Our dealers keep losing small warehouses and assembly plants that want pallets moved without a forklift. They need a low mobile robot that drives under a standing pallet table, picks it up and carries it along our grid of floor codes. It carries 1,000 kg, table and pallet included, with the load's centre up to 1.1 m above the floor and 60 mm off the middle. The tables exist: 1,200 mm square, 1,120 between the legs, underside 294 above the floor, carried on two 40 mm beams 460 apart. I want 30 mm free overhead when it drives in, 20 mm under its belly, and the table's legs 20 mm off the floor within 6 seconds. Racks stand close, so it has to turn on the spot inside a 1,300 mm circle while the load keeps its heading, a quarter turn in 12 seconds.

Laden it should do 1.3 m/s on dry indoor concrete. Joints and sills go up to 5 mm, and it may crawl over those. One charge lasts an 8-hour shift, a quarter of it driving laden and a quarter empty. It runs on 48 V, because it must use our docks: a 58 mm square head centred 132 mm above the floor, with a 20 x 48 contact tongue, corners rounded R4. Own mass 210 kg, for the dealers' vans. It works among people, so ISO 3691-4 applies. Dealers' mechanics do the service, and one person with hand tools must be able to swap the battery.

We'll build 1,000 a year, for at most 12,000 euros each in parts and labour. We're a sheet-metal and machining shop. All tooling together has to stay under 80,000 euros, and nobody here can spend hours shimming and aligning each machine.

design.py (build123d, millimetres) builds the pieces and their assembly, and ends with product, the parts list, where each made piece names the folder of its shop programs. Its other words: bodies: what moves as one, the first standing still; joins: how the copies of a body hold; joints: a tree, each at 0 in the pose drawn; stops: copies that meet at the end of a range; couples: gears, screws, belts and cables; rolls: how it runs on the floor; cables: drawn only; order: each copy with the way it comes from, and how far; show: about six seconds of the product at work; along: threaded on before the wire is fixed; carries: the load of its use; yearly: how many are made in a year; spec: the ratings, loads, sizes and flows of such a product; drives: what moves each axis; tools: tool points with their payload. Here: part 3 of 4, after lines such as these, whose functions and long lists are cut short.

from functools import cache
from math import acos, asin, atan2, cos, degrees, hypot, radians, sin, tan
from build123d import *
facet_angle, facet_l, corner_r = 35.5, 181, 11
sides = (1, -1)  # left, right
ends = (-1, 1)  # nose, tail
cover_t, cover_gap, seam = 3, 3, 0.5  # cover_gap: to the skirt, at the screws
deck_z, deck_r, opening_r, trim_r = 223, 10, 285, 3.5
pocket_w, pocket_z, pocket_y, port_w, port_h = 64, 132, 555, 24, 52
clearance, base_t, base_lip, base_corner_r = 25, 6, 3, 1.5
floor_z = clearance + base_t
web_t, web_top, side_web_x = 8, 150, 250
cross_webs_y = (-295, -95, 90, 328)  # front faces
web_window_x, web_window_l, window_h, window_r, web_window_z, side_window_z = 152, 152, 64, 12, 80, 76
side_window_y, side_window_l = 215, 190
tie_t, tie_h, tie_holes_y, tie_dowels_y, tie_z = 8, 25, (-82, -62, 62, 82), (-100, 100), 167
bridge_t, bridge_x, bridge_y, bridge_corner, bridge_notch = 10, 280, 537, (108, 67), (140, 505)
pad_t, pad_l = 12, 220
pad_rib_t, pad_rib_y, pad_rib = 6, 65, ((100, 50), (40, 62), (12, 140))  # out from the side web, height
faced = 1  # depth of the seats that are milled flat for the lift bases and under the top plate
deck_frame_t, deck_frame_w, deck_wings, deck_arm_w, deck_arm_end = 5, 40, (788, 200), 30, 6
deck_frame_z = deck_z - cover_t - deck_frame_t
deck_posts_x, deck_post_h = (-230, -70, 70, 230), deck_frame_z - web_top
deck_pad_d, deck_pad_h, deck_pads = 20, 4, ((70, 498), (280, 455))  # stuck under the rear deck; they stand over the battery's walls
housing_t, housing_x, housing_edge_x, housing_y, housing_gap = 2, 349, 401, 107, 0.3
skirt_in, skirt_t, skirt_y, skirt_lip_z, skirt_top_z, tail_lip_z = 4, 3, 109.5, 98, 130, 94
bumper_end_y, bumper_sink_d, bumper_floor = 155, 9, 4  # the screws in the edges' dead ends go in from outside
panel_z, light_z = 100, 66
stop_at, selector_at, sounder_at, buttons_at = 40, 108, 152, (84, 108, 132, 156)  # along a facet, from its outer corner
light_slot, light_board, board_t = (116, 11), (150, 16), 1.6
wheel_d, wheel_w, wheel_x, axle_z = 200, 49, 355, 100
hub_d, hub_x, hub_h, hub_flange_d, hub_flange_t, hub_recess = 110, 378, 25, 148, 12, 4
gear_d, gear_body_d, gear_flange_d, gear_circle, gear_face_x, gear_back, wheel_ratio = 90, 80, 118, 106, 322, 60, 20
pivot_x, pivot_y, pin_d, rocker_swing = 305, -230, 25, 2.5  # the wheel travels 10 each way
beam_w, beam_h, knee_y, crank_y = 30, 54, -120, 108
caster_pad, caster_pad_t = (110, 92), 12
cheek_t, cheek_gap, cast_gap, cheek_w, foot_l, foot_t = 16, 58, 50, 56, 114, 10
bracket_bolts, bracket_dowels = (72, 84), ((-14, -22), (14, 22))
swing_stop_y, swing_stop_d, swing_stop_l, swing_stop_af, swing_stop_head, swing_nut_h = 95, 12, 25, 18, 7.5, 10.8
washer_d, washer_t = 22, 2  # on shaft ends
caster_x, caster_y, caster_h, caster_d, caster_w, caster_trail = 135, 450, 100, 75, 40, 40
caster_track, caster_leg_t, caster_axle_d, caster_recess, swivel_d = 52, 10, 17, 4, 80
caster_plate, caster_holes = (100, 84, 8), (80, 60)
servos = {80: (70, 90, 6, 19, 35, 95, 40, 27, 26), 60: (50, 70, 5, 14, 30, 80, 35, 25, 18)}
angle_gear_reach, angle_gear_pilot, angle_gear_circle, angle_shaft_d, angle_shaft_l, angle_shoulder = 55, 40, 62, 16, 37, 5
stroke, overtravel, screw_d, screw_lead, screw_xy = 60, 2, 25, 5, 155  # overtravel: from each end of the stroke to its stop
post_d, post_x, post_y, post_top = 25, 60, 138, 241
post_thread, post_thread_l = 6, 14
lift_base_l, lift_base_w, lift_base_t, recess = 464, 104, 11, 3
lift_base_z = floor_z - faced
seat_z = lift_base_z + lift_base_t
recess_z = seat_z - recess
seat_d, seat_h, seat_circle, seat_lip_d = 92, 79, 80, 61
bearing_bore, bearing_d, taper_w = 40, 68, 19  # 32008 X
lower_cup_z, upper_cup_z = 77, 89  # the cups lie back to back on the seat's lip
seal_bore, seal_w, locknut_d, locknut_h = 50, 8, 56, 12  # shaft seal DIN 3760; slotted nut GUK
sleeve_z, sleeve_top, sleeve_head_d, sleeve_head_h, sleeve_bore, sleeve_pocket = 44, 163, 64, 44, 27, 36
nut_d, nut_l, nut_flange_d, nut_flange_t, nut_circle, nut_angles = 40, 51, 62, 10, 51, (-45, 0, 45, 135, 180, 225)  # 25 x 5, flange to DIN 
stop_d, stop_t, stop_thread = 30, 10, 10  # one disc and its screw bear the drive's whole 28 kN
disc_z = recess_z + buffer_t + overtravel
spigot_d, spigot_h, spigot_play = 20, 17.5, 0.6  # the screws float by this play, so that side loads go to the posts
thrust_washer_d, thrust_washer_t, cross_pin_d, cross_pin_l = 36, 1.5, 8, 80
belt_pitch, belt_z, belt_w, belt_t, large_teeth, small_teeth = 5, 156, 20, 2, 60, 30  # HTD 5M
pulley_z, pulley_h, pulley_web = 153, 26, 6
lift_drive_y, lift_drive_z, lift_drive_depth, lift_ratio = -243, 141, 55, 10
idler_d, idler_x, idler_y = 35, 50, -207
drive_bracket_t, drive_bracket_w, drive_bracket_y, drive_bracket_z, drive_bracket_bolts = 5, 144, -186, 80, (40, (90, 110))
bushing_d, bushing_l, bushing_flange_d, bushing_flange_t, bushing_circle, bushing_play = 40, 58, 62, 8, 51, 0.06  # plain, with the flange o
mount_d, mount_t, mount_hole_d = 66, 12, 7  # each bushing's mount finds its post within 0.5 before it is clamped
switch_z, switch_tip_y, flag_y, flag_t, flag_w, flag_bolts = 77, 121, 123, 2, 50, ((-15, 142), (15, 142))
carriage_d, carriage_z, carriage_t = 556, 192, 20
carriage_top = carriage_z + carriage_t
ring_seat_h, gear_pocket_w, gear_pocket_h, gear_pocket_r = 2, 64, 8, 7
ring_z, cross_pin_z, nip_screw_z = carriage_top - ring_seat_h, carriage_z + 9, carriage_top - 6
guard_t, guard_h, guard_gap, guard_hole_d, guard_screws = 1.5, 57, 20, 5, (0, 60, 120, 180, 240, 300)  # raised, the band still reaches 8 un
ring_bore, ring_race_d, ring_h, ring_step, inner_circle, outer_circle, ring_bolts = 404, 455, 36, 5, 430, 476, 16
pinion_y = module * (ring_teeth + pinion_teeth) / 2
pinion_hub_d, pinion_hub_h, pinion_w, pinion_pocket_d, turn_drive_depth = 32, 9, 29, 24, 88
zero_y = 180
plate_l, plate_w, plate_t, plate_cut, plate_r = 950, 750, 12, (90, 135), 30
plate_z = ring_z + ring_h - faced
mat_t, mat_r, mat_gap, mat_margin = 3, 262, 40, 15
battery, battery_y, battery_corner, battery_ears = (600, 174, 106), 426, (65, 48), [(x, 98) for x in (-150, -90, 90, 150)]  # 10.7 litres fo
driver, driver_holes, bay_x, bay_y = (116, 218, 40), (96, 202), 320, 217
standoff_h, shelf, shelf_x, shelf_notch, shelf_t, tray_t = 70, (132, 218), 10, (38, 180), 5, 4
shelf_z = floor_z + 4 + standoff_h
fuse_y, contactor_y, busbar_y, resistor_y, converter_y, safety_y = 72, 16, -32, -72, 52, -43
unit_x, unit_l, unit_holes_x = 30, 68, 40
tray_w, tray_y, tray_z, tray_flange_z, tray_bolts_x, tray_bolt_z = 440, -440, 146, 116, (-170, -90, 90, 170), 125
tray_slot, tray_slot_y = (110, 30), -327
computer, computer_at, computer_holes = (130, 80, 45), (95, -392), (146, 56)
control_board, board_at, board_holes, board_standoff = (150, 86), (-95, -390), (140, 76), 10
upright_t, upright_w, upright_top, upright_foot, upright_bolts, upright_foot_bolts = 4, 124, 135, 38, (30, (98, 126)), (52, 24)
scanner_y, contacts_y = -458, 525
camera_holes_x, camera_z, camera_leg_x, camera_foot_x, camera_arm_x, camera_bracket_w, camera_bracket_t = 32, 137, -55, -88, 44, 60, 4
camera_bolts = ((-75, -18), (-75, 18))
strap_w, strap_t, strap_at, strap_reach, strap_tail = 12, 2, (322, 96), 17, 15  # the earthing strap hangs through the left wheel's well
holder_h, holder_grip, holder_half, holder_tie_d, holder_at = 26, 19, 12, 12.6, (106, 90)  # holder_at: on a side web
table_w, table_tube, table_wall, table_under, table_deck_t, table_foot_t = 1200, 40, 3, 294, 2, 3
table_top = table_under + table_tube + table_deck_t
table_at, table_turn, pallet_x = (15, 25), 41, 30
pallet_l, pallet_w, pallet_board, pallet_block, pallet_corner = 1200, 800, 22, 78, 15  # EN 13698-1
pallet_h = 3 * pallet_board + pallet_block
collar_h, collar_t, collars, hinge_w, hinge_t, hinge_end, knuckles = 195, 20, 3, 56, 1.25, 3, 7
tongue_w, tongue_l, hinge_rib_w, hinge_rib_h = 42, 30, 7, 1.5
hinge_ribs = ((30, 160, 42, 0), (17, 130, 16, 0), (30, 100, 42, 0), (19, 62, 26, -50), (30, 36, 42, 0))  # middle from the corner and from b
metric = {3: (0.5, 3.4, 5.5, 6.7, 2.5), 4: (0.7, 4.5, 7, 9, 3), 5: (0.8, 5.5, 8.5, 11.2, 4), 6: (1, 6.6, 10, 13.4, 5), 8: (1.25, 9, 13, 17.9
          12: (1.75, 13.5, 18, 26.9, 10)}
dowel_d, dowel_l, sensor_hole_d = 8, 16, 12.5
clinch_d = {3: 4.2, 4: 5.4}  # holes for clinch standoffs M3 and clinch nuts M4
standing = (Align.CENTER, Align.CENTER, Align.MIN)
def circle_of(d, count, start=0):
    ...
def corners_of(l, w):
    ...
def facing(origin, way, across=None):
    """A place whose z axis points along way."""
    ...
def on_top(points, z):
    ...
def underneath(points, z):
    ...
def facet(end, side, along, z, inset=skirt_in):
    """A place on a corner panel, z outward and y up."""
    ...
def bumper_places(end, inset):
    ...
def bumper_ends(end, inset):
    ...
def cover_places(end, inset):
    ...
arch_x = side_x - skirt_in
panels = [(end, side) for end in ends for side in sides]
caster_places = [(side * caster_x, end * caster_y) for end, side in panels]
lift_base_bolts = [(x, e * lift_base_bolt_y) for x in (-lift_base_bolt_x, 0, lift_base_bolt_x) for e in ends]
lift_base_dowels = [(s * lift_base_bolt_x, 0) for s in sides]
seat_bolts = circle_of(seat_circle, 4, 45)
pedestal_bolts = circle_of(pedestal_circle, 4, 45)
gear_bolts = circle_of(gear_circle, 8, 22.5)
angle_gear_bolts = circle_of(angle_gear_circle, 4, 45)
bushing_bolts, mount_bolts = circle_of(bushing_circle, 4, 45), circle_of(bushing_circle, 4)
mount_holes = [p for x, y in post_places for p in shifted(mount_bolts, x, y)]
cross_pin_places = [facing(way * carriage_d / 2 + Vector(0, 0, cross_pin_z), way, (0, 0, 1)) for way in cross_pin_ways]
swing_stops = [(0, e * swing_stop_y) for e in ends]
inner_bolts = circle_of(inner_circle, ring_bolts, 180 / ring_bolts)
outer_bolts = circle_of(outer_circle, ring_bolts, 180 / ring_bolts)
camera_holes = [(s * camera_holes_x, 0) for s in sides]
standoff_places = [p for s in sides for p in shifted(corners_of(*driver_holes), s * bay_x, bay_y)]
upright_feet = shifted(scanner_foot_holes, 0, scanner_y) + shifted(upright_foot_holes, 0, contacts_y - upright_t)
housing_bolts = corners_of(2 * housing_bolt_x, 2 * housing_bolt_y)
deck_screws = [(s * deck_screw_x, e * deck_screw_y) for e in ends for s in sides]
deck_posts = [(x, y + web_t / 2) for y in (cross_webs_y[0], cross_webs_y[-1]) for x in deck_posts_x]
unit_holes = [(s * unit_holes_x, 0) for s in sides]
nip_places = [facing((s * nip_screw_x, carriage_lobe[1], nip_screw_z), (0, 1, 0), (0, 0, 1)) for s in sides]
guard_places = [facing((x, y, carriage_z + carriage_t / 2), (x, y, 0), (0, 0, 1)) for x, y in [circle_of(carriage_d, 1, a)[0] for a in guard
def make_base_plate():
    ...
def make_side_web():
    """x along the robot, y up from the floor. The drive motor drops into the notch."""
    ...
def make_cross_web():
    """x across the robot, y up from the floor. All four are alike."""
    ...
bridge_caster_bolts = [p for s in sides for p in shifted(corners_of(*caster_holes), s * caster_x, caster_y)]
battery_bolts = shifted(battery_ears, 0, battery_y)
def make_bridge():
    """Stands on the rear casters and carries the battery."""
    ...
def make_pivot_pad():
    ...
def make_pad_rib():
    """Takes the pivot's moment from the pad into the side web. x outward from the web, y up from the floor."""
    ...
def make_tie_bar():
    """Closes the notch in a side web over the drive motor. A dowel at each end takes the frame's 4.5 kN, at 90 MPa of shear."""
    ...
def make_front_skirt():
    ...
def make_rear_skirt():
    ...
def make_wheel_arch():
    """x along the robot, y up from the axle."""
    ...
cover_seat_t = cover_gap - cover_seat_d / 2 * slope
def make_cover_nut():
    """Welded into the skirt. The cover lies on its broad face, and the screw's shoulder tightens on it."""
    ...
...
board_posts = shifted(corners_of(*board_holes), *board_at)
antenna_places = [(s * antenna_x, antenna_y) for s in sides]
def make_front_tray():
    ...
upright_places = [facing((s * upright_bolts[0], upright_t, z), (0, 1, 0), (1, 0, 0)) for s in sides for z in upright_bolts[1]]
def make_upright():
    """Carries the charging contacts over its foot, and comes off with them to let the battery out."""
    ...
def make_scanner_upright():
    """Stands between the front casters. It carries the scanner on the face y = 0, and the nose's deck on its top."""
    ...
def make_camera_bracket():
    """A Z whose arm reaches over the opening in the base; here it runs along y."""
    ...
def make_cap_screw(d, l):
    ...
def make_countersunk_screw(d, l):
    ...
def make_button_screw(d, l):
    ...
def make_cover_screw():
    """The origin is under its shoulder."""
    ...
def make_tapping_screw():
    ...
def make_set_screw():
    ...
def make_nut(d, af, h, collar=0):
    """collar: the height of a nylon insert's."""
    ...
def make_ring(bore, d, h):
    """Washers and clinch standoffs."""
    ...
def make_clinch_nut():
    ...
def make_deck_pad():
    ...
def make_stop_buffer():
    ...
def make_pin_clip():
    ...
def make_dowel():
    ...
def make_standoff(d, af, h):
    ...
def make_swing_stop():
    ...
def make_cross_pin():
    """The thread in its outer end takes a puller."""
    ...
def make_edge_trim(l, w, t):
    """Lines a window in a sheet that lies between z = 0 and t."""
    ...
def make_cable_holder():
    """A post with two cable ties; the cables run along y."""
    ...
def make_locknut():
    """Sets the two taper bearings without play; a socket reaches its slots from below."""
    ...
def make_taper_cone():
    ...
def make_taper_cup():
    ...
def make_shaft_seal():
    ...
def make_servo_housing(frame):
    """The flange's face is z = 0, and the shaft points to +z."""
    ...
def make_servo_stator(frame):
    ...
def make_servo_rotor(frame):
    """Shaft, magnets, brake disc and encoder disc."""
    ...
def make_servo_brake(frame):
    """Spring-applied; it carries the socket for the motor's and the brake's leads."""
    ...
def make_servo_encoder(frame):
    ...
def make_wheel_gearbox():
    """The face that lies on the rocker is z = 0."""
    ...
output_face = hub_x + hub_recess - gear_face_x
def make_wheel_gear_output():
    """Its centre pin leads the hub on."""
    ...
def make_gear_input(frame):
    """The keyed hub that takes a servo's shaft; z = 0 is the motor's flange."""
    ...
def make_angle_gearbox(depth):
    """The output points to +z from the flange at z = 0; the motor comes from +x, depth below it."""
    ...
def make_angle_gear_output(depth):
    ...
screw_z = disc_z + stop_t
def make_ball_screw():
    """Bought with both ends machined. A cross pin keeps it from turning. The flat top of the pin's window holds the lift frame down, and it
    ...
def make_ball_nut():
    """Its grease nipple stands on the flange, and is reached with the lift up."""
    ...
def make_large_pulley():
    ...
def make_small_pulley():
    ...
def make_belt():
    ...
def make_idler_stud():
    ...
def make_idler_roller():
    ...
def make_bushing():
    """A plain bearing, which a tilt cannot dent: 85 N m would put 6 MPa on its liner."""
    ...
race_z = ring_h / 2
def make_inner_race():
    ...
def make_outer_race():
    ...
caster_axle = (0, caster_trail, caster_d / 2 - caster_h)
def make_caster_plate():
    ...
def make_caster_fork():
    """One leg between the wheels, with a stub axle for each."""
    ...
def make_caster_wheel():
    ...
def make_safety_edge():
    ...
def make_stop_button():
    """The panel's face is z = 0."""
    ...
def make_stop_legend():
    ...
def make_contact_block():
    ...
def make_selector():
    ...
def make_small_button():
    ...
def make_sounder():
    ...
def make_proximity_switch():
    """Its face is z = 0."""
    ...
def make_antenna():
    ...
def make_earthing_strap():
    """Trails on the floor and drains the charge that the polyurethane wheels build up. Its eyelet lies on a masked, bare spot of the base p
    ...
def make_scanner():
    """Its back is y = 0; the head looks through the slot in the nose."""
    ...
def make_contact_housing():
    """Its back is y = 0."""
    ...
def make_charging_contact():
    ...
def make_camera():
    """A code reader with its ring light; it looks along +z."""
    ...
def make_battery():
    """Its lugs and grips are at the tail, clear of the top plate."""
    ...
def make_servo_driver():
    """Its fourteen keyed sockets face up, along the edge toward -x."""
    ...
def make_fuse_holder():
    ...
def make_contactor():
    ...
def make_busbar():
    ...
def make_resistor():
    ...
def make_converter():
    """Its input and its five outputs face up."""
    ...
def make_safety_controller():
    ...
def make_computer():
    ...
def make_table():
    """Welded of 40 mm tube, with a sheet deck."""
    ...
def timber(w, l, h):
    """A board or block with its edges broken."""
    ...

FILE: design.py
def make_pallet():
    t, x, y = pallet_board, pallet_w / 2, pallet_l / 2
    with BuildPart() as p:
        for middle, w in ((50 - x, 100), (0, 145), (x - 50, 100)):
            with Locations((middle, 0)):
                add(timber(w, pallet_l, t))
            with Locations(*[(middle, v, t) for v in (72.5 - y, 0, y - 72.5)]):
                add(timber(w, 145, pallet_block))
        with Locations(*[(0, v, t + pallet_block) for v in (72.5 - y, 0, y - 72.5)]):
            add(timber(pallet_w, 145, t))
        for middle, w in ((72.5 - x, 145), (-163.75, 100), (0, 145), (163.75, 100), (x - 72.5, 145)):
            with Locations((middle, 0, pallet_h - t)):
                add(timber(w, pallet_l, t))
        with BuildSketch():
            with Locations(*corners_of(pallet_w, pallet_l)):
                RegularPolygon(pallet_corner, 4)
        extrude(amount=pallet_h, mode=Mode.SUBTRACT)
    return p.part


def make_collar():
    with BuildPart() as p:
        Box(pallet_w, pallet_l, collar_h, align=standing)
        chamfer(p.edges().filter_by(Plane.XY), 1.5)
        Box(pallet_w - 2 * collar_t, pallet_l - 2 * collar_t, 3 * collar_h, mode=Mode.SUBTRACT)
    return p.part


def make_collar_hinge():
    """The boards' corner is the origin, and they lie toward +x and +y. The tongues reach down over what lies beneath."""
    t, h, middle = hinge_t, collar_h - 2 * hinge_end, hinge_w - tongue_w / 2
    with BuildPart() as p:
        with Locations((-t, -t, hinge_end)):
            Box(hinge_w + t, t, h, align=Align.MIN)
        with BuildSketch(Plane.XZ.offset(t)):
            for x, z, l, slant in hinge_ribs:
                with Locations((x, z)):
                    SlotOverall(l, hinge_rib_w, rotation=slant)
        extrude(amount=hinge_rib_h, taper=40)
        with Locations((middle, -t, hinge_end)):
            Box(tongue_w, 2 * t, 2 * hinge_end, align=(Align.CENTER, Align.MAX, Align.MIN))
        with BuildSketch(Plane.XZ.offset(2 * t)) as tongue:
            with Locations((middle, hinge_end)):
                Rectangle(tongue_w, tongue_l + hinge_end, align=(Align.CENTER, Align.MAX))
            fillet(tongue.vertices().group_by(Axis.Y)[0], 6)
        extrude(amount=t)
        for offset_y, z in ((t, tongue_l / 2 + hinge_end), (3 * t, 2 * hinge_end - tongue_l / 2)):  # the bead that stiffens the tongue
            with BuildSketch(Plane.XZ.offset(offset_y)):
                with Locations((middle, z)):
                    SlotOverall(tongue_l - 2, hinge_rib_w + 2, rotation=90)
            extrude(amount=hinge_rib_h, taper=40)
        mirror(about=Plane(origin=(0, 0, 0), z_dir=(1, -1, 0)))
        with Locations((-3, -3, hinge_end)):
            Cylinder(3, h, align=standing)
            with Locations(*[(0, 0, (k + 0.5) * h / knuckles) for k in range(knuckles)]):
                Cylinder(4.2, h / knuckles - 1)
    return p.part


# ======== Places

def each(bases, places):
    return [base * place for base in bases for place in places]


flip, half_turn = Rot(180, 0, 0), Rot(0, 0, 180)
pivots = [Pos(s * pivot_x, pivot_y, axle_z) for s in sides]
brackets = [Pos(s * pivot_x, pivot_y, bracket_z) for s in sides]
pins = [facing((s * pivot_x, pivot_y, axle_z), (s, 0, 0), (0, 0, 1)) for s in sides]
axles = [facing((0, 0, axle_z), (s, 0, 0), (0, 0, -s)) for s in sides]  # z outward, y toward the tail
wheel_gears = each(axles, [Pos(0, 0, gear_face_x)])
wheel_motors = each(axles, [Pos(0, 0, gear_face_x - gear_back)])
hubs, rims = each(axles, [Pos(0, 0, hub_x)]), each(axles, [Pos(0, 0, wheel_x)])
casters = [Pos(x, y, caster_h) for x, y in caster_places]
caster_plates = [place * Rot(0, 0, turn) for place, turn in zip(casters, (arm_angle, -arm_angle, 0, 0))]
caster_wheels = each(casters, [facing(caster_axle, (1, 0, 0)) * Pos(0, 0, s * caster_track / 2) for s in sides])
housings = [Rot(0, 0, -s * 90) for s in sides]
cover_screws = [place for end in ends for place in cover_places(end, skirt_in - cover_seat_t)] + on_top(deck_screws, deck_frame_z + deck_frame_t)
edge_screws = [place for end in ends for place in each(bumper_places(end, skirt_in + skirt_t), [flip]) + bumper_ends(end, skirt_in - bumper_floor)]
cover_nuts = [place for end in ends for place in cover_places(end, skirt_in)]
edge_nuts = [place * flip for end in ends for place in bumper_ends(end, skirt_in + skirt_t)]
lift_bases = [Pos(0, -screw_xy, lift_base_z) * half_turn, Pos(0, screw_xy, lift_base_z)]
units = [Pos(s * screw_xy, e * screw_xy, 0) for e in ends for s in sides]
tapers = each(units, [Pos(0, 0, upper_cup_z), Pos(0, 0, lower_cup_z) * flip])
radials = [unit * Rot(0, 0, degrees(atan2(unit.position.Y, unit.position.X))) for unit in units]  # x outward
swing_stop_z = axle_z - beam_h / 2 / cos(radians(rocker_swing)) - (swing_stop_y + swing_stop_af / 2) * tan(radians(rocker_swing)) - swing_stop_head
posts = [Pos(s * post_x, e * post_y, 0) for e in ends for s in sides]
lift_gear, turn_gear = Pos(0, lift_drive_y, lift_drive_z), Pos(0, pinion_y, carriage_z + gear_pocket_h)
small_motors = [lift_gear * facing((angle_gear_reach, 0, -lift_drive_depth), (-1, 0, 0), (0, -1, 0)), turn_gear * facing((angle_gear_reach, 0, -turn_drive_depth), (-1, 0, 0), (0, 0, -1))]
shaft_ends = [Pos(0, lift_drive_y, pulley_z + pulley_h), turn_gear * Pos(0, 0, angle_shoulder + pinion_seat_h)]
idlers = [Pos(s * idler_x, idler_y, lift_drive_z + drive_bracket_t) for s in sides]
switches = [facing((0, switch_tip_y, z), (0, 1, 0), (1, 0, 0)) for z in (switch_z, switch_z + stroke - 2)]
switch_nuts = [Pos(0, 0, cross_webs_y[2] - switch_tip_y - 6), Pos(0, 0, cross_webs_y[2] + web_t - switch_tip_y)]
stops = [facet(end, side, stop_at, panel_z) for end, side in panels]
lights = [facet(end, side, facet_l / 2, light_z) for end, side in panels]
selector = facet(-1, 1, selector_at, panel_z)
small_holes = [facet(-1, -1, along, panel_z) for along in buttons_at] + [facet(-1, 1, sounder_at, panel_z)]
inside_skirt = Pos(0, 0, -skirt_t)
uprights = [Pos(0, scanner_y, 0), Pos(0, contacts_y - upright_t, 0)]
unit_backs = [uprights[0], Pos(0, contacts_y, 0) * half_turn]
cameras = [Pos(0, 0, camera_z) * flip, Pos(0, 0, carriage_top)]
bays = [Pos(bay_x, bay_y, floor_z), Pos(-bay_x, bay_y, floor_z) * half_turn]
shelves = [bay * Pos(0, 0, shelf_z - floor_z) for bay in bays]
shelf_units = [shelves[k] * Pos(unit_x, y, shelf_t) for k, y in ((0, fuse_y), (0, contactor_y), (0, busbar_y), (0, resistor_y), (1, converter_y), (1, safety_y))]
side_webs = [facing((x, 0, 0), (1, 0, 0), (0, 1, 0)) for x in (side_web_x - web_t, -side_web_x)]
cross_webs = [facing((0, y + web_t, 0), (0, -1, 0), (1, 0, 0)) for y in cross_webs_y]
pad_ribs = [facing((s * side_web_x, pivot_y + e * pad_rib_y + s * pad_rib_t / 2, 0), (0, -s, 0), (s, 0, 0)) for s in sides for e in ends]
front_caster_bolts = each(caster_plates[:2], on_top(corners_of(*caster_holes), 0))
holder_posts = [facing((x, cross_webs_y[3], tray_bolt_z), (0, -1, 0), (0, 0, 1)) for x in tray_bolts_x[:2]]
holders = ([facing((s * (side_web_x - web_t), *holder_at), (-s, 0, 0), (0, 0, 1)) for s in sides]  # for the loops to the rockers, then to the lift frame
           + [facing((tray_bolts_x[1], cross_webs_y[1] + web_t, tray_bolt_z), (0, 1, 0), (0, 0, 1))] + each(holder_posts, [Pos(0, 0, standoff_h)]))
tray_top, mats_z = tray_z + tray_t, plate_z + plate_t
table = Pos(*table_at, 0) * Rot(0, 0, table_turn)
load = table * Pos(pallet_x, 0, table_top)
collar_places = [load * Pos(0, 0, pallet_h + k * collar_h) for k in range(collars)]
hinge_places = [Pos(x * pallet_w / 2, y * pallet_l / 2) * Rot(0, 0, turn) for x, y, turn in ((-1, -1, 0), (1, -1, 90), (1, 1, 180), (-1, 1, 270))]


def many(places, shape):
    return [place * shape for place in places]


if __name__ == "__main__":
    assembly = Compound(children=[
        Pos(0, 0, clearance) * make_base_plate(),  # Base plate-1
        *many(side_webs, make_side_web()),  # Side web
        *many(cross_webs, make_cross_web()),  # Cross web
        Pos(0, 0, caster_h) * make_bridge(),  # Bridge-1
        *many(each(brackets, [Pos(0, 0, -pad_t)]), make_pivot_pad()),  # Pivot pad
        *many(pad_ribs, make_pad_rib()),  # Pad rib
        Pos(0, 0, 0) * make_front_skirt(),  # Front skirt-1
        half_turn * make_rear_skirt(),  # Rear skirt-1
        *many([facing((s * arch_x, 0, axle_z), (s, 0, 0), (0, s, 0)) for s in sides], make_wheel_arch()),  # Wheel arch
        *many([facing((s * (side_web_x - web_t), 0, tie_z), (-s, 0, 0), (0, 1, 0)) for s in sides], make_tie_bar()),  # Tie bar
        *many([facing((s * side_web_x, y, tie_z), (s, 0, 0)) for s in sides for y in tie_holes_y], make_cap_screw(8, 16)),  # Tie screw
        *many([facing((s * side_web_x, y, tie_z), (-s, 0, 0)) for s in sides for y in tie_dowels_y], make_dowel()),  # Tie dowel
        *many(housings, make_wheel_housing()),  # Wheel housing
        *many(on_top(housing_bolts, floor_z + housing_t), make_cap_screw(5, 8)),  # Housing screw
        *many(each(housings, underneath(housing_nuts, deck_frame_z - housing_t)), make_clinch_nut()),  # Housing nut
        *many(on_top(deck_posts, web_top), make_standoff(4, 7, deck_post_h)),  # Deck post
        Pos(0, 0, deck_frame_z) * make_deck_frame(),  # Deck frame-1
        *many(on_top(deck_posts, deck_frame_z + deck_frame_t), make_countersunk_screw(4, 12)),  # Deck frame screw
        *many(on_top([(s * x, y) for s in sides for x, y in deck_pads], deck_z - cover_t), make_deck_pad()),  # Deck pad

        Pos(0, 0, 0) * make_front_cover(),  # Front cover-1
        Pos(0, 0, 0) * make_nose_sill(),  # Nose sill-1
        half_turn * make_rear_cover(),  # Rear cover-1
        half_turn * make_charge_panel(),  # Charge panel-1
        *many(cover_screws, make_cover_screw()),  # Cover screw
        *many(cover_nuts, make_cover_nut()),  # Cover nut
        *many([Pos(), half_turn], make_safety_edge()),  # Safety edge
        *many(edge_screws, make_button_screw(4, 10)),  # Edge screw
        *many(edge_nuts, make_clinch_nut()),  # Edge nut
        *many(lights, make_light_lens()),  # Light lens
        *many(each(lights, [Pos(0, 0, -skirt_t - board_t)]), make_light_board()),  # Light board
        *many(each(lights, underneath(lens_bosses, -skirt_t - board_t)), make_tapping_screw()),  # Light screw
        *many(stops, make_stop_legend()),  # Stop legend
        *many(stops, make_stop_button()),  # Stop button
        selector * make_selector(),  # Selector-1
        *many(each(stops, [inside_skirt]), make_contact_block()),  # Contact block
        selector * inside_skirt * make_contact_block(),  # Selector block-1
        small_holes[0] * make_small_button(),  # Reset button-1
        small_holes[1] * make_small_button(),  # Start button-1
        small_holes[2] * make_small_button(),  # Pause button-1
        small_holes[3] * make_small_button(),  # Brake button-1
        small_holes[4] * make_sounder(),  # Sounder-1
        *many(each(small_holes, [inside_skirt * flip]), make_nut(16, 19, 3)),  # Panel nut

        pivots[0] * make_left_rocker(),  # Left rocker-1
        pivots[1] * make_right_rocker(),  # Right rocker-1
        *many(brackets, make_pivot_bracket()),  # Pivot bracket
        *many(each(brackets, on_top(corners_of(*bracket_bolts), foot_t)), make_cap_screw(10, 20)),  # Bracket screw
        *many(each(brackets, on_top(bracket_dowels, -dowel_l / 2)), make_dowel()),  # Bracket dowel
        *many(each(brackets, on_top(swing_stops, swing_stop_z - bracket_z)), make_swing_stop()),  # Swing stop
        *many(each(brackets, on_top(swing_stops, 0)), make_nut(swing_stop_d, swing_stop_af, swing_nut_h)),  # Swing stop nut
        *many(each(pins, [Pos(0, 0, cheek_gap / 2) * flip, Pos(0, 0, -cheek_gap / 2)]), make_pivot_bush()),  # Pivot bush
        *many(each(pins, [Pos(0, 0, pin_grip / 2)]), make_pivot_pin()),  # Pivot pin
        *many(each(pins, [Pos(0, 0, -pin_grip / 2 - clip_t)]), make_pin_clip()),  # Pin clip
        *many(each(pivots, [Pos(0, 0, pin_d / 2 - 1.5 + set_screw_l)]), make_set_screw()),  # Set screw
        *many(wheel_gears, make_wheel_gearbox()),  # Wheel gearbox
        *many(wheel_gears, make_wheel_gear_output()),  # Wheel gear output
        *many(wheel_motors, make_gear_input(80)),  # Wheel gear input
        *many(each(wheel_gears, underneath(gear_bolts, -10)), make_cap_screw(5, 25)),  # Wheel gear screw
        *many(wheel_motors, make_servo_housing(80)),  # Wheel motor
        *many(wheel_motors, make_servo_stator(80)),  # Wheel stator
        *many(wheel_motors, make_servo_rotor(80)),  # Wheel rotor
        *many(wheel_motors, make_servo_brake(80)),  # Wheel brake
        *many(wheel_motors, make_servo_encoder(80)),  # Wheel encoder
        *many(each(wheel_motors, underneath(circle_of(servos[80][1], 4, 45), -10)), make_cap_screw(6, 20)),  # Wheel motor screw
        *many(hubs, make_wheel_hub()),  # Wheel hub
        *many(each(hubs, on_top(hub_bolts, hub_h - hub_bore_h)), make_cap_screw(6, 25)),  # Hub screw
        *many(rims, make_wheel_rim()),  # Wheel rim

        *many(rims, make_tread()),  # Tread
        *many(each(rims, on_top(rim_bolts, wheel_w - rim_bore_h)), make_cap_screw(8, 16)),  # Rim screw
        *many(caster_plates, make_caster_plate()),  # Caster plate
        *many(casters, make_caster_fork()),  # Caster fork
        *many(caster_wheels, make_caster_wheel()),  # Caster wheel
        *many(each(front_caster_bolts, [Pos(0, 0, caster_pad_t)]), make_countersunk_screw(8, 20)),  # Front caster screw
        *many(on_top(bridge_caster_bolts, caster_h + bridge_t), make_countersunk_screw(8, 20)),  # Rear caster screw

        *many(lift_bases, make_lift_base()),  # Lift base
        *many(each(lift_bases, on_top(lift_base_bolts, lift_base_t)), make_cap_screw(6, 16)),  # Lift base screw
        *many(each(lift_bases, on_top(lift_base_dowels, faced - base_t)), make_dowel()),  # Lift base dowel
        *many(each(units, [Pos(0, 0, recess_z)]), make_screw_seat()),  # Screw seat
        *many(each(units, underneath(seat_bolts, lift_base_z)), make_countersunk_screw(6, 20)),  # Seat screw
        *many(tapers, make_taper_cup()),  # Taper cup
        *many(tapers, make_taper_cone()),  # Taper cone
        *many(each(units, [Pos(0, 0, recess_z + seat_h - seal_w)]), make_shaft_seal()),  # Shaft seal
        *many(each(units, [Pos(0, 0, lower_cup_z - taper_w - locknut_h)]), make_locknut()),  # Locknut
        *many(each(units, [Pos(0, 0, sleeve_z)]), make_nut_sleeve()),  # Nut sleeve
        *many(each(units, [Pos(0, 0, pulley_z)]), make_large_pulley()),  # Screw pulley
        *many(each(units, [Pos(0, 0, sleeve_top + pulley_web)]), make_ball_nut()),  # Ball nut
        *many(each(units, on_top(nut_bolts, sleeve_top + pulley_web + nut_flange_t)), make_cap_screw(6, 25)),  # Nut screw
        *many(each(radials, [Pos(0, 0, screw_z)]), make_ball_screw()),  # Ball screw
        *many(each(units, [Pos(0, 0, disc_z)]), make_stop_disc()),  # Stop disc
        *many(each(units, [Pos(0, 0, disc_z) * flip]), make_countersunk_screw(stop_thread, 25)),  # Stop screw
        *many(each(units, [Pos(0, 0, recess_z)]), make_stop_buffer()),  # Stop buffer
        *many(each(posts, [Pos(0, 0, recess_z)]), make_guide_post()),  # Guide post
        *many(each(posts, [Pos(0, 0, seat_z)]), make_pedestal()),  # Pedestal
        *many(each(posts, underneath(pedestal_bolts, lift_base_z)), make_countersunk_screw(6, 20)),  # Pedestal screw
        *many(each(posts, [Pos(0, 0, lift_base_z) * flip]), make_countersunk_screw(post_thread, 20)),  # Post screw
        Pos(0, 0, 0) * make_drive_bracket(),  # Drive bracket-1
        *many(each(drive_bracket_places, [Pos(0, 0, web_t)]), make_cap_screw(5, 16)),  # Drive bracket screw
        lift_gear * make_angle_gearbox(lift_drive_depth),  # Lift gearbox-1
        lift_gear * make_angle_gear_output(lift_drive_depth),  # Lift gear output-1
        small_motors[0] * make_gear_input(60),  # Lift gear input-1
        *many(each([lift_gear], on_top(angle_gear_bolts, drive_bracket_t)), make_cap_screw(5, 16)),  # Lift gear screw
        *many(small_motors, make_servo_housing(60)),  # Small motor
        *many(small_motors, make_servo_stator(60)),  # Small stator
        *many(small_motors, make_servo_rotor(60)),  # Small rotor
        *many(small_motors, make_servo_brake(60)),  # Small brake
        *many(small_motors, make_servo_encoder(60)),  # Small encoder
        *many(each(small_motors, underneath(circle_of(servos[60][1], 4, 45), -10)), make_cap_screw(5, 20)),  # Small motor screw
        Pos(0, lift_drive_y, pulley_z) * make_small_pulley(),  # Drive pulley-1
        *many(shaft_ends, make_ring(6.4, washer_d, washer_t)),  # Shaft washer
        *many(each(shaft_ends, [Pos(0, 0, washer_t)]), make_button_screw(6, 16)),  # Shaft screw
        *many(idlers, make_idler_stud()),  # Idler stud
        *many(idlers, make_idler_roller()),  # Idler roller
        *many(each(idlers, [Pos(0, 0, -drive_bracket_t) * flip]), make_ring(10.5, 20, 2)),  # Idler washer
        *many(each(idlers, [Pos(0, 0, -drive_bracket_t - 2) * flip]), make_nut(10, 16, 8.4, 3)),  # Idler nut
        Pos(0, 0, belt_z) * make_belt(),  # Belt-1
        *many(switches + [Pos(0, zero_y, plate_z - 7)], make_proximity_switch()),  # Proximity switch
        *many(each(switches, switch_nuts) + [Pos(0, zero_y, carriage_z - 6), Pos(0, zero_y, carriage_top)], make_nut(12, 18, 6)),  # Switch nut

        Pos(0, 0, carriage_z) * make_lift_frame(),  # Lift frame-1
        *many(each(units, [Pos(0, 0, carriage_z - thrust_washer_t)]), make_ring(spigot_d + 0.25, thrust_washer_d, thrust_washer_t)),  # Thrust washer
        *many(each(cross_pin_places, [Pos(0, 0, -0.5)]), make_cross_pin()),  # Cross pin
        *many(each(posts, [Pos(0, 0, carriage_z - mount_t)]), make_bushing_mount()),  # Bushing mount
        *many(on_top(mount_holes, carriage_top), make_cap_screw(6, 30)),  # Mount screw
        *many(each(posts, [Pos(0, 0, carriage_z - mount_t)]), make_bushing()),  # Guide bushing
        *many(each(posts, underneath(bushing_bolts, carriage_z - mount_t - bushing_flange_t)), make_cap_screw(5, 16)),  # Bushing screw
        Pos(0, 0, 0) * make_guard_band(),  # Guard band-1
        Pos(0, 0, 0) * make_pinion_guard(),  # Pinion guard-1
        *many(each(guard_places + nip_places, [Pos(0, 0, guard_t)]), make_button_screw(4, 10)),  # Guard screw
        Pos(0, 0, 0) * make_switch_flag(),  # Switch flag-1
        *many(underneath(flag_bolts, carriage_z - flag_t), make_cap_screw(4, 10)),  # Flag screw
        turn_gear * make_angle_gearbox(turn_drive_depth),  # Turn gearbox-1
        turn_gear * Rot(0, 0, -90) * make_angle_gear_output(turn_drive_depth),  # Turn gear output-1
        small_motors[1] * make_gear_input(60),  # Turn gear input-1
        *many(on_top(turn_gear_bolts, carriage_top - turn_bore_h), make_cap_screw(5, 16)),  # Turn gear screw
        turn_gear * Pos(0, 0, angle_shoulder) * Rot(0, 0, -90) * make_pinion(),  # Pinion-1
        Pos(0, 0, ring_z) * make_inner_race(),  # Inner race-1
        Pos(0, 0, ring_z) * make_outer_race(),  # Outer race-1
        *many(on_top(inner_bolts, ring_z + ring_h - ring_step - 11), make_cap_screw(10, 35)),  # Race screw
        Pos(0, 0, plate_z) * make_top_plate(),  # Top plate-1
        *many(on_top(outer_bolts, mats_z), make_countersunk_screw(10, 30)),  # Plate screw
        Pos(0, zero_y, plate_z) * flip * make_cap_screw(5, 10),  # Zero target-1
        *many(each([Pos(0, 0, mats_z), Pos(0, 0, mats_z + mat_t) * flip], [Pos(), half_turn]), make_plate_mat()),  # Plate mat

        Pos(0, battery_y, caster_h + bridge_t) * make_battery(),  # Battery-1
        *many(on_top(battery_bolts, caster_h + bridge_t + 4), make_cap_screw(6, 12)),  # Battery screw
        *many(bays, make_servo_driver()),  # Servo driver
        *many(on_top(standoff_places, floor_z + 4) + holder_posts, make_standoff(5, 8, standoff_h)),  # Standoff
        *many(shelves, make_shelf()),  # Shelf
        *many(on_top(standoff_places, shelf_z + shelf_t), make_cap_screw(5, 12)),  # Shelf screw
        shelf_units[0] * make_fuse_holder(),  # Fuse holder-1
        shelf_units[1] * make_contactor(),  # Contactor-1
        shelf_units[2] * make_busbar(),  # Minus busbar-1
        shelf_units[3] * make_resistor(),  # Braking resistor-1
        shelf_units[4] * make_converter(),  # Converter-1
        shelf_units[5] * make_safety_controller(),  # Safety controller-1
        *many(each(shelf_units, on_top(unit_holes, 3)), make_cap_screw(4, 8)),  # Unit screw
        Pos(0, 0, 0) * make_front_tray(),  # Front tray-1
        *many(tray_places, make_cap_screw(5, 10)),  # Tray screw
        Pos(*computer_at, tray_top) * make_computer(),  # Computer-1
        *many(on_top(computer_bolts, tray_top + 3), make_cap_screw(4, 8)),  # Computer screw
        *many(on_top(board_posts, tray_z), make_ring(3, clinch_d[3], board_standoff)),  # Board post
        Pos(*board_at, tray_z + board_standoff) * make_control_board(),  # Control board-1
        *many(on_top(board_posts, tray_z + board_standoff + board_t), make_cap_screw(3, 8)),  # Board screw
        *many(on_top(antenna_places, tray_top), make_antenna()),  # Antenna
        *many(underneath(antenna_places, tray_z), make_nut(12, 18, 6)),  # Antenna nut
        uprights[0] * make_scanner_upright(),  # Scanner upright-1
        uprights[1] * make_upright(),  # Upright-1
        *many(on_top(upright_feet, floor_z + upright_t), make_cap_screw(6, 10)),  # Foot screw
        *many(each(unit_backs, upright_places), make_cap_screw(5, 12)),  # Upright screw
        unit_backs[0] * make_scanner(),  # Scanner-1
        unit_backs[1] * make_contact_housing(),  # Contact housing-1
        *many(each(unit_backs[1:], [Pos(0, -21, pocket_z + e * 13) for e in ends]), make_charging_contact()),  # Charging contact
        Rot(0, 0, -90) * make_camera_bracket(),  # Camera bracket-1
        *many(on_top(camera_bolts, floor_z + camera_bracket_t), make_cap_screw(5, 10)),  # Camera bracket screw
        *many(cameras, make_camera()),  # Camera
        *many(each(cameras, on_top(camera_holes, 3)), make_cap_screw(4, 8)),  # Camera screw
        *many(each(cross_webs[:3], [Pos(s * web_window_x, web_window_z) for s in sides]), make_edge_trim(web_window_l, window_h, web_t)),  # Web trim
        *many(each(side_webs, [Pos(side_window_y, side_window_z)]), make_edge_trim(side_window_l, window_h, web_t)),  # Side trim
        Pos(0, tray_slot_y, tray_z) * make_edge_trim(*tray_slot, tray_t),  # Tray trim-1
        *many(holders, make_cable_holder()),  # Cable holder
        *many(each(holders, [Pos(0, 0, holder_grip)]), make_cap_screw(5, 25)),  # Holder screw
        Pos(*strap_at) * make_earthing_strap(),  # Earthing strap-1
        Pos(*strap_at, floor_z + strap_t) * make_cap_screw(5, 8),  # Strap screw-1

        table * make_table(),  # Table-1
        load * make_pallet(),  # Pallet-1
        *many(collar_places, make_collar()),  # Collar
        *many(each(collar_places, hinge_places), make_collar_hinge()),  # Collar hinge
    ])


# ======== The product

def copies(name, count=1, share=0):
    """The names of count copies; share picks the first, second, ... such lot."""
    return [f"{name}-{share * count + k + 1}" for k in range(count)]


def lot(share, *names):
    """One module's copies: each name is a piece, or (piece, copies in a module)."""
    return [c for n in names for c in (copies(n, 1, share) if isinstance(n, str) else copies(*n, share))]


def made(name, material, finish, **more):
    return {name: {"folder": name.lower().replace(" ", "_"), "material": material, "finish": finish, **more}}


def bought(name, what, finish=None, grams=None, threads=None, **more):
    given = {"bought": what, "finish": finish, "grams": grams, "threads": threads, **more}
    return {name: {k: v for k, v in given.items() if v is not None}}


def female(places, d, depth, pitch=None):
    return [{"male": False, "d": d, "pitch": pitch or metric[d][0], "from": tuple(p.position), "to": tuple((p * Pos(0, 0, -depth)).position)} for p in places]


def male(d, pitch, z0, z1):
    return [{"male": True, "d": d, "pitch": pitch, "from": (0, 0, z0), "to": (0, 0, z1)}]


def put(names, way, travel=250):
    return {"put": names, "from": tuple(way), "travel": travel}


def group(name, steps, way, travel=250):
    return [{"group": name, "steps": steps}, put(["@" + name], way, travel)]


def way_of(place):
    return (place * Pos(0, 0, 1)).position - place.position


def hinge(name, on, at, axis, **more):
    return {"name": name, "type": "hinge", "on": on, "moves": name, "at": tuple(at), "axis": tuple(axis), **more}


up, down, ahead, astern = (0, 0, 1), (0, 0, -1), (0, -1, 0), (0, 1, 0)
frame_paint, yellow, black, table_paint = "#24262a paint", "#f7b500 plastic", "black plastic", "#3f4650 paint"
s355, s235, al6061, al5052 = "structural steel S355", "mild steel S235", "aluminium 6061-T6", "aluminium 5052-H32"
wheel_servo = "servo motor 48 V 750 W frame 80, 2.39 N m, with safety encoder and spring brake of 2.5 N m at most"
small_servo = "servo motor 48 V 400 W frame 60, 1.27 N m, with spring brake and absolute safety encoder"
wheel_reducer, lift_reducer, turn_reducer = "planetary wheel gearbox size 90, 20:1", "right-angle planetary gearbox size 60, 10:1", "right-angle planetary gearbox size 60, 25:1, output on taper rollers, 3 kN radial"
caster_unit = "twin-wheel swivel caster, two polyurethane wheels 75 x 40, trail 40, 800 kg, plate tapped M8"
ring_unit, screw_unit = "four-point slewing ring 404 x 510 x 36, module 3, 168 teeth, sealed", "ball screw 25 x 5 with preloaded flanged nut, ends machined"
idler_unit, contacts_unit, collar_unit = "belt idler 35 x 24 on ball bearings, M10 stud", "charging contact block 48 V 60 A", "pallet collar 1200 x 800 x 195"
large_washer, edge_trim = "large washer DIN 440 for M6, 22 x 2", "self-gripping edge trim for {} mm sheet, cut to length"


def angle_gear_threads(depth):
    inlet = facing((angle_gear_reach, 0, -depth), (1, 0, 0), (0, 0, 1))
    return female(on_top(angle_gear_bolts, 0), 5, 13) + female([inlet * Pos(x, y) for x, y in circle_of(servos[60][1], 4, 45)], 5, 12)


# Screws in tapped metal are fitted with medium threadlocker; the cover screws have a nylon patch instead.
standard = {
    "ISO4762 M3x8": ["Board screw"], "ISO4762 M4x8": ["Unit screw", "Computer screw", "Camera screw"], "ISO4762 M4x10": ["Flag screw"],
    "ISO4762 M5x8": ["Housing screw", "Strap screw"], "ISO4762 M5x10": ["Tray screw", "Zero target", "Camera bracket screw"], "ISO4762 M5x12": ["Shelf screw", "Upright screw"], "ISO4762 M5x16": ["Lift gear screw", "Turn gear screw", "Drive bracket screw", "Bushing screw"],
    "ISO4762 M5x20": ["Small motor screw"], "ISO4762 M5x25": ["Wheel gear screw", "Holder screw"],
    "ISO4762 M6x10": ["Foot screw"], "ISO4762 M6x12": ["Battery screw"], "ISO4762 M6x16": ["Lift base screw"], "ISO4762 M6x20": ["Wheel motor screw"], "ISO4762 M6x25": ["Hub screw", "Nut screw"],
    "ISO4762 M8x16": ["Tie screw", "Rim screw"], "ISO4762 M6x30": ["Mount screw"], "ISO4762 M10x20": ["Bracket screw"], "ISO4762 M10x35": ["Race screw"],
    "ISO10642 M4x12": ["Deck frame screw"], "ISO10642 M10x25": ["Stop screw"], "ISO10642 M6x20": ["Seat screw", "Pedestal screw", "Post screw"], "ISO10642 M8x20": ["Front caster screw", "Rear caster screw"], "ISO10642 M10x30": ["Plate screw"],
    "ISO7380 M4x10": ["Edge screw", "Guard screw"], "ISO7380 M6x16": ["Shaft screw"], "ISO4017 M12x25": ["Swing stop"], "ISO4032 M12": ["Swing stop nut"],
    "TAPPING 2.2x6.5": ["Light screw"], "ISO4026 M8x16": ["Set screw"], "ISO2338 8x16": ["Bracket dowel", "Lift base dowel", "Tie dowel"],
    "ISO7089 M10": ["Idler washer"], "ISO7040 M10": ["Idler nut"], "ISO4035 M12x1": ["Switch nut", "Antenna nut"], "STANDOFF M3x10": ["Board post"], "CLINCH M4": ["Edge nut", "Housing nut"], "FOOT 20x4": ["Deck pad"],
}

pieces = {
    **made("Base plate", s355, frame_paint), **made("Side web", s355, frame_paint), **made("Cross web", s355, frame_paint), **made("Bridge", s355, frame_paint), **made("Pivot pad", s355, frame_paint),
    **made("Front skirt", s235, frame_paint), **made("Rear skirt", s235, frame_paint), **made("Wheel arch", s355, frame_paint), **made("Pad rib", s355, frame_paint), **made("Tie bar", s355, "zinc steel"),
    **made("Front cover", "ABS", yellow), **made("Nose sill", "ABS", yellow), **made("Rear cover", "ABS", yellow), **made("Charge panel", "ABS", yellow), **made("Light lens", "PC", "#19e65a plastic"),
    **made("Light board", "FR4", "green"), **made("Control board", "FR4", "green"),
    **made("Left rocker", "ductile iron", "#4a4d52 paint"), **made("Right rocker", "ductile iron", "#4a4d52 paint"), **made("Pivot bracket", "ductile iron", "#4a4d52 paint"),
    **made("Pivot pin", "steel C45", "steel"), **made("Cover nut", s235, frame_paint), **made("Wheel housing", al5052, frame_paint), **made("Deck frame", al5052, frame_paint),
    **made("Wheel hub", al6061, "#3a3c40 paint"), **made("Wheel rim", al6061, "#3a3c40 paint"), **made("Tread", "TPU", "#36383c rubber"),
    **made("Lift base", al6061, "aluminium"), **made("Screw seat", al6061, "aluminium"),
    **made("Nut sleeve", "steel C45", "blackened steel", threads=male(bearing_bore, 1.5, 0, sleeve_thread_l)), **made("Stop disc", "free-cutting steel 11SMnPb30", "zinc steel"), **made("Guide post", "hardened shaft steel", "steel"),
    **made("Drive bracket", s235, "zinc steel"), **made("Lift frame", al6061, "#17181a paint"), **made("Guard band", s235, "#17181a paint"), **made("Pinion guard", s235, "#17181a paint"),
    **made("Switch flag", s235, "zinc steel"), **made("Pedestal", al6061, "aluminium"), **made("Bushing mount", al6061, "aluminium"),
    **made("Pinion", "case-hardening steel 16MnCr5", "steel"), **made("Top plate", al6061, "#1c1d20 paint"), **made("Plate mat", "rubber NBR", "black rubber"),
    **made("Shelf", al5052, "aluminium"), **made("Front tray", al5052, "aluminium"), **made("Upright", s235, "zinc steel"), **made("Scanner upright", s235, "zinc steel"), **made("Camera bracket", s235, "zinc steel"),

    **bought("Wheel motor", wheel_servo, "#2b2d31 paint", 700), **bought("Wheel stator", wheel_servo, "copper", 1200), **bought("Wheel rotor", wheel_servo, "steel", 750),
    **bought("Wheel brake", wheel_servo, "#55585e paint", 700), **bought("Wheel encoder", wheel_servo, black, 150),
    **bought("Small motor", small_servo, "#2b2d31 paint", 350), **bought("Small stator", small_servo, "copper", 550), **bought("Small rotor", small_servo, "steel", 350),
    **bought("Small brake", small_servo, "#55585e paint", 400), **bought("Small encoder", small_servo, black, 100),
    **bought("Wheel gearbox", wheel_reducer, "aluminium", 2100, female(underneath(circle_of(servos[80][1], 4, 45), -gear_back), 6, 12)),
    **bought("Wheel gear output", wheel_reducer, "steel", 1700, female(on_top(hub_bolts, output_face), 6, 13)), **bought("Wheel gear input", wheel_reducer, "steel", 160),
    **bought("Lift gearbox", lift_reducer, "aluminium", 1200, angle_gear_threads(lift_drive_depth)), **bought("Lift gear input", lift_reducer, "steel", 90),
    **bought("Lift gear output", lift_reducer, "steel", 400, female([Pos(0, 0, angle_shaft_l)], 6, 16)),
    **bought("Turn gearbox", turn_reducer, "aluminium", 1400, angle_gear_threads(turn_drive_depth)), **bought("Turn gear input", turn_reducer, "steel", 90),
    **bought("Turn gear output", turn_reducer, "steel", 550, female([Pos(0, 0, angle_shaft_l)], 6, 16)),
    **bought("Caster plate", caster_unit, "zinc steel", 680, female(on_top(corners_of(*caster_holes), 0), 8, caster_plate[2])),
    **bought("Caster fork", caster_unit, "zinc steel", 770), **bought("Caster wheel", caster_unit, "#c8232c plastic", 520),
    **bought("Ball screw", screw_unit, "steel", 520, female(underneath([(0, 0)], 0), stop_thread, 20)), **bought("Ball nut", screw_unit, "steel", 380),
    **bought("Taper cup", "taper roller bearing 32008 X", "steel", 95), **bought("Taper cone", "taper roller bearing 32008 X", "steel", 180),
    **bought("Shaft seal", "radial shaft seal DIN 3760 A 50 x 68 x 8, NBR", "black rubber", 22, material="rubber NBR"),
    **bought("Stop buffer", "self-adhesive polyurethane buffer 36 x 3, 95 Shore A", "black rubber", 4, material="TPU"),
    **bought("Pivot bush", "PTFE-lined flanged bush 25 x 28 x 16.5, ISO 3547, steel-backed", "steel", 19),
    **bought("Locknut", "self-locking slotted nut GUK M40 x 1.5, with nylon insert", "zinc steel", 90, female([Pos(0, 0, locknut_h)], bearing_bore, locknut_h, 1.5)),
    **bought("Screw pulley", "timing pulley 60-5M-20, bored to size", "aluminium", 270), **bought("Drive pulley", "timing pulley 30-5M-20, bore 16 with keyway", "aluminium", 110),
    **bought("Belt", "timing belt 1650-5M-20", "black rubber", 130, material="rubber"),
    **bought("Idler stud", idler_unit, "steel", 60, male(10, 1.5, 0, -20)), **bought("Idler roller", idler_unit, "steel", 130),
    **bought("Guide bushing", "flanged linear plain bearing 25 x 40 x 58, polymer liner, 25 kN static", "aluminium", 130),
    **bought("Inner race", ring_unit, "steel", 7600), **bought("Outer race", ring_unit, "steel", 8500, female(on_top(outer_bolts, ring_h), 10, 22)),
    **bought("Cross pin", "pull-out dowel pin ISO 8735 8 x 80", "steel", 30), **bought("Thrust washer", "PTFE-lined thrust washer 20 x 36 x 1.5", "steel", 8),
    **bought("Cover screw", "low-head shoulder screw M4 x 10, shoulder 6 x 3.3, head 12", "stainless steel", 3, male(4, 0.7, 0, -10)),
    **bought("Pin clip", "retaining ring DIN 471 25 x 1.2", "blackened steel", 2), **bought("Shaft washer", large_washer, "zinc steel", 6),
    **bought("Standoff", "hexagon standoff M5 x 70, male and female", "zinc steel", 30, male(5, 0.8, 0, -10) + female([Pos(0, 0, standoff_h)], 5, 12)),
    **bought("Deck post", "hexagon standoff M4 x 65, male and female", "zinc steel", 21, male(4, 0.7, 0, -8) + female([Pos(0, 0, deck_post_h)], 4, 12)),
    **bought("Safety edge", "safety edge 19 x 20, 8k2, on a bent carrier", "#1b1c1f rubber", 550, female([place * flip for place in bumper_places(-1, skirt_in)], 4, 8)),
    **bought("Stop button", "low emergency stop head 22 mm, turn to release", "#d8202a plastic", 25, male(22, 1, 0, -16)), **bought("Stop legend", "legend plate 50 x 36", "#ffd400 plastic", 2),
    **bought("Selector", "selector switch head 22 mm, three positions", black, 20, male(22, 1, 0, -16)), **bought("Selector block", "contact block 24 V 2 A, three make contacts, with ring nut", "#3a3c40 plastic", 30, female([Pos()], 22, 14, 1)),
    **bought("Contact block", "contact block 24 V 2 A, two break contacts, with ring nut", "#3a3c40 plastic", 30, female([Pos()], 22, 14, 1)),
    **bought("Web trim", edge_trim.format(web_t), "black rubber", 14, material="rubber"), **bought("Side trim", edge_trim.format(web_t), "black rubber", 17, material="rubber"),
    **bought("Tray trim", edge_trim.format(tray_t), "black rubber", 6, material="rubber"), **bought("Cable holder", "stand-off tie mount for M5, with two ties", "white plastic", 3),
    **bought("Reset button", "push button 16 mm 24 V, blue", "#1f7fe0 plastic", 12, male(16, 1, 0, -14)), **bought("Start button", "push button 16 mm 24 V, green", "#8ff0a0 plastic", 12, male(16, 1, 0, -14)),
    **bought("Pause button", "push button 16 mm 24 V, red", "#d8202a plastic", 12, male(16, 1, 0, -14)), **bought("Brake button", "push button 16 mm 24 V, stainless", "stainless steel", 14, male(16, 1, 0, -14)),
    **bought("Sounder", "panel sounder 16 mm 24 V 0.5 W", "stainless steel", 14, male(16, 1, 0, -14)), **bought("Panel nut", "panel nut M16 x 1", "zinc steel", 3, female([Pos(0, 0, 3)], 16, 3, 1)),
    **bought("Proximity switch", "inductive proximity switch M12, 24 V, range 4 mm", "chrome", 30, male(12, 1, 0, -56)), **bought("Antenna", "WLAN antenna with M12 stud", black, 45, male(12, 1, 0, -12)),
    **bought("Scanner", "safety laser scanner 24 V 4 W with switched fields", "#0b0b0d plastic", 700, female([place * Pos(0, 0, -upright_t) for place in upright_places], 5, 10)),
    **bought("Contact housing", contacts_unit, black, 200, female([place * Pos(0, 0, -upright_t) for place in upright_places], 5, 10)), **bought("Charging contact", contacts_unit, "copper", 20),
    **bought("Earthing strap", "antistatic drag strap 12 x 2, conductive rubber, with a brass eyelet for M5", "black rubber", 4, material="rubber"),
    **bought("Camera", "code-reading camera 24 V 4 W with ring light", "#2b2d31 paint", 150),
    **bought("Battery", "LiFePO4 battery 48 V 40 Ah, 80 A, 200 A for 10 s, with BMS protection, thermistor, main switch and charge switch", "#2f5d9e paint", 20500),
    **bought("Servo driver", "two-channel servo driver 48 V, 2 x 60 A peak, 24 V logic and brake supply, CAN, quick stop, safe torque off, brake outputs with release input", "#1f2124 paint", 1100),
    **bought("Fuse holder", "fuse holder with 100 A main fuse and 10 A branch fuse, 58 V", "#b3261e plastic", 120), **bought("Contactor", "DC contactor 48 V 200 A with precharge, coil 24 V 3 W", black, 430),
    **bought("Minus busbar", "insulated busbar with four studs, 200 A", black, 110), **bought("Braking resistor", "braking resistor 1.2 ohm 100 W, 3 kJ a pulse, aluminium clad", "brass", 180), **bought("Converter", "DC converter 48 V to 24 V 200 W", "aluminium", 450),
    **bought("Safety controller", "two-channel safety controller 24 V 8 W with speed monitor for three encoders and CAN with safety protocol", "#e8c800 plastic", 450), **bought("Computer", "fanless navigation computer 24 V 20 W with WLAN and inertial sensor", "#55585e paint", 750),
    **bought("Table", "steel pallet table 1200 x 1200 x 336", table_paint, 48000, material=s235, prop=True),
    **bought("Pallet", "EUR pallet 1200 x 800", "#b98550 paint", 25000, material="pine", prop=True),
    **bought("Collar", collar_unit, "pine", 7600, material="pine", prop=True), **bought("Collar hinge", collar_unit, "zinc steel", 280, prop=True),
    **{name: {"bought": what} for what, names in standard.items() for name in names},
}

hands = ("left", "right")
corner_names = ("front left", "front right", "rear left", "rear right")
small_servo_case = ("Small motor", "Small stator", "Small brake", "Small encoder")
caster_parts = ("Caster plate", "Caster fork", ("Caster wheel", 2))
wheel_servo_case = ("Wheel motor", "Wheel stator", "Wheel brake", "Wheel encoder")

table_gap = table_under - mats_z - mat_t
bodies = {"frame": ["Base plate-1"]}
joints, couples, joins, stop_list = [], [], [], []
rolling = [[f"{hand} wheel", f"Tread-{k + 1}"] for k, hand in enumerate(hands)]
for k, (hand, s) in enumerate(zip(hands, sides)):
    rocker, casting = f"{hand} rocker", f"{hand.title()} rocker-1"
    bodies[rocker] = [casting] + lot(k, "Pivot pin", "Pin clip", "Set screw", "Wheel gearbox", ("Wheel gear screw", 8), *wheel_servo_case, ("Wheel motor screw", 4), "Caster plate", ("Front caster screw", 4))
    bodies[f"{hand} wheel"] = lot(k, "Wheel gear output", "Wheel hub", ("Hub screw", 10), "Wheel rim", "Tread", ("Rim screw", 6))
    bodies[f"{hand} rotor"] = lot(k, "Wheel rotor", "Wheel gear input")
    # The floor swings the rocker. Two locked steel bolts under its beam end the swing, with the tread 2 clear of its arch
    joints += [hinge(rocker, "frame", pivots[k].position, (1, 0, 0), range=(-rocker_swing, rocker_swing), holds_by="load"),
               hinge(f"{hand} wheel", rocker, (s * (wheel_x + wheel_w / 2), 0, axle_z), (1, 0, 0)), hinge(f"{hand} rotor", rocker, wheel_motors[k].position, (1, 0, 0))]
    couples += [{"follows": f"{hand} rotor", "drive": f"{hand} wheel", "ratio": wheel_ratio, "between": lot(k, "Wheel gear input", "Wheel gear output"), "unit": True}]
    stop_list += [{"joint": rocker, "at": way * rocker_swing, "between": [casting, bolt]} for way, bolt in zip((1, -1), copies("Swing stop", 2, k))]
    joins += [[bush, f"Pivot bracket-{k + 1}", "press"] for bush in copies("Pivot bush", 2, k)] + [lot(k, "Tread", "Wheel rim") + ["overmould"], lot(k, "Pin clip", "Pivot pin") + ["snap"]]
    joins += [[dowel, f"Pivot pad-{k + 1}", "press"] for dowel in copies("Bracket dowel", 2, k)] + [[dowel, "Base plate-1", "press"] for dowel in copies("Lift base dowel", 2, k)]
    joins += [[dowel, f"Side web-{k + 1}", "press"] for dowel in copies("Tie dowel", 2, k)] + [[nut, f"Wheel housing-{k + 1}", "press"] for nut in copies("Housing nut", 2, k)]
    bodies[f"{hand} idler"] = lot(k, "Idler roller")
    joints += [hinge(f"{hand} idler", "frame", idlers[k].position, up)]
    couples += [{"follows": f"{hand} idler", "drive": "drive pulley", "between": [f"Idler roller-{k + 1}", "Drive pulley-1"], "belt": "Belt-1", "crossed": True}]

for k, corner in enumerate(corner_names):
    bodies[f"{corner} fork"] = lot(k, "Caster fork")
    bodies[f"{corner} nut"] = lot(k, "Nut sleeve", ("Taper cone", 2), "Locknut", "Screw pulley", "Ball nut", ("Nut screw", 6))
    joints += [hinge(f"{corner} fork", f"{hands[k]} rocker" if k < 2 else "frame", casters[k].position, up), hinge(f"{corner} nut", "frame", tapers[2 * k].position, up)]
    for n, wheel in enumerate(copies("Caster wheel", 2, k)):
        caster = f"{corner} caster {n + 1}"
        bodies[caster] = [wheel]
        joints += [hinge(caster, f"{corner} fork", caster_wheels[2 * k + n].position, (1, 0, 0))]
        rolling += [[caster, wheel]]
    couples += [{"follows": f"{corner} nut", "drive": "lift", "ratio": -360 / screw_lead, "between": lot(k, "Ball nut", "Ball screw"), "unit": True}]
    joins += [[cone, f"Nut sleeve-{k + 1}", "press"] for cone in copies("Taper cone", 2, k)]
    joins += [lot(k, "Shaft seal", "Screw seat") + ["press"], [f"Stop buffer-{k + 1}", f"Lift base-{k // 2 + 1}", "glue"], [f"Deck pad-{k + 1}", "Rear cover-1", "glue"],
              lot(k, "Guide post", "Pedestal") + ["press"], [f"Board post-{k + 1}", "Front tray-1", "press"], [f"Plate mat-{k + 1}", "Top plate-1", "glue"]]
bodies.update({
    "drive pulley": lot(0, "Lift gear output", "Drive pulley", "Shaft washer", "Shaft screw"), "lift rotor": lot(0, "Small rotor", "Lift gear input"),
    "lift": lot(0, "Lift frame", ("Ball screw", 4), ("Stop disc", 4), ("Stop screw", 4), ("Thrust washer", 4), ("Cross pin", 4), ("Bushing mount", 4), ("Mount screw", 16), ("Guide bushing", 4), ("Bushing screw", 16), "Guard band", "Pinion guard",
                ("Guard screw", 8), "Switch flag", ("Flag screw", 2), "Turn gearbox", ("Turn gear screw", 4), "Inner race", ("Race screw", ring_bolts))
            + lot(1, *small_servo_case, ("Small motor screw", 4), "Camera", ("Camera screw", 2)) + lot(2, "Proximity switch", ("Switch nut", 2)),
    "pinion": lot(0, "Turn gear output", "Pinion") + lot(1, "Shaft washer", "Shaft screw"), "turn rotor": ["Small rotor-2", "Turn gear input-1"],
    "turntable": lot(0, "Outer race", "Top plate", ("Plate screw", ring_bolts), "Zero target", ("Plate mat", 4)),
    "table": ["Table-1"], "pallet": ["Pallet-1"], **{f"collar {k + 1}": lot(k, "Collar", ("Collar hinge", 4)) for k in range(collars)},
})
joints += [
    {"name": "lift", "type": "slide", "on": "frame", "moves": "lift", "at": (0, 0, carriage_z), "axis": up, "range": (-overtravel, stroke + overtravel)},
    hinge("turntable", "lift", (0, 0, carriage_top + race_z), up), hinge("pinion", "lift", turn_gear.position, up), hinge("turn rotor", "lift", small_motors[1].position, (1, 0, 0)),
    hinge("drive pulley", "frame", lift_gear.position, up), hinge("lift rotor", "frame", small_motors[0].position, (1, 0, 0)),
    # The table is no part of the robot: it stands on the floor until the plate has risen to it
    {"name": "table", "type": "slide", "on": "turntable", "moves": "table", "at": (0, 0, table_under), "axis": up, "range": (-table_gap, 0), "after": {"lift": table_gap}, "loose": True},
]
# The pallet only lies on the table, and each collar on what is under it
stack = ["table", "pallet"] + [f"collar {k + 1}" for k in range(collars)]
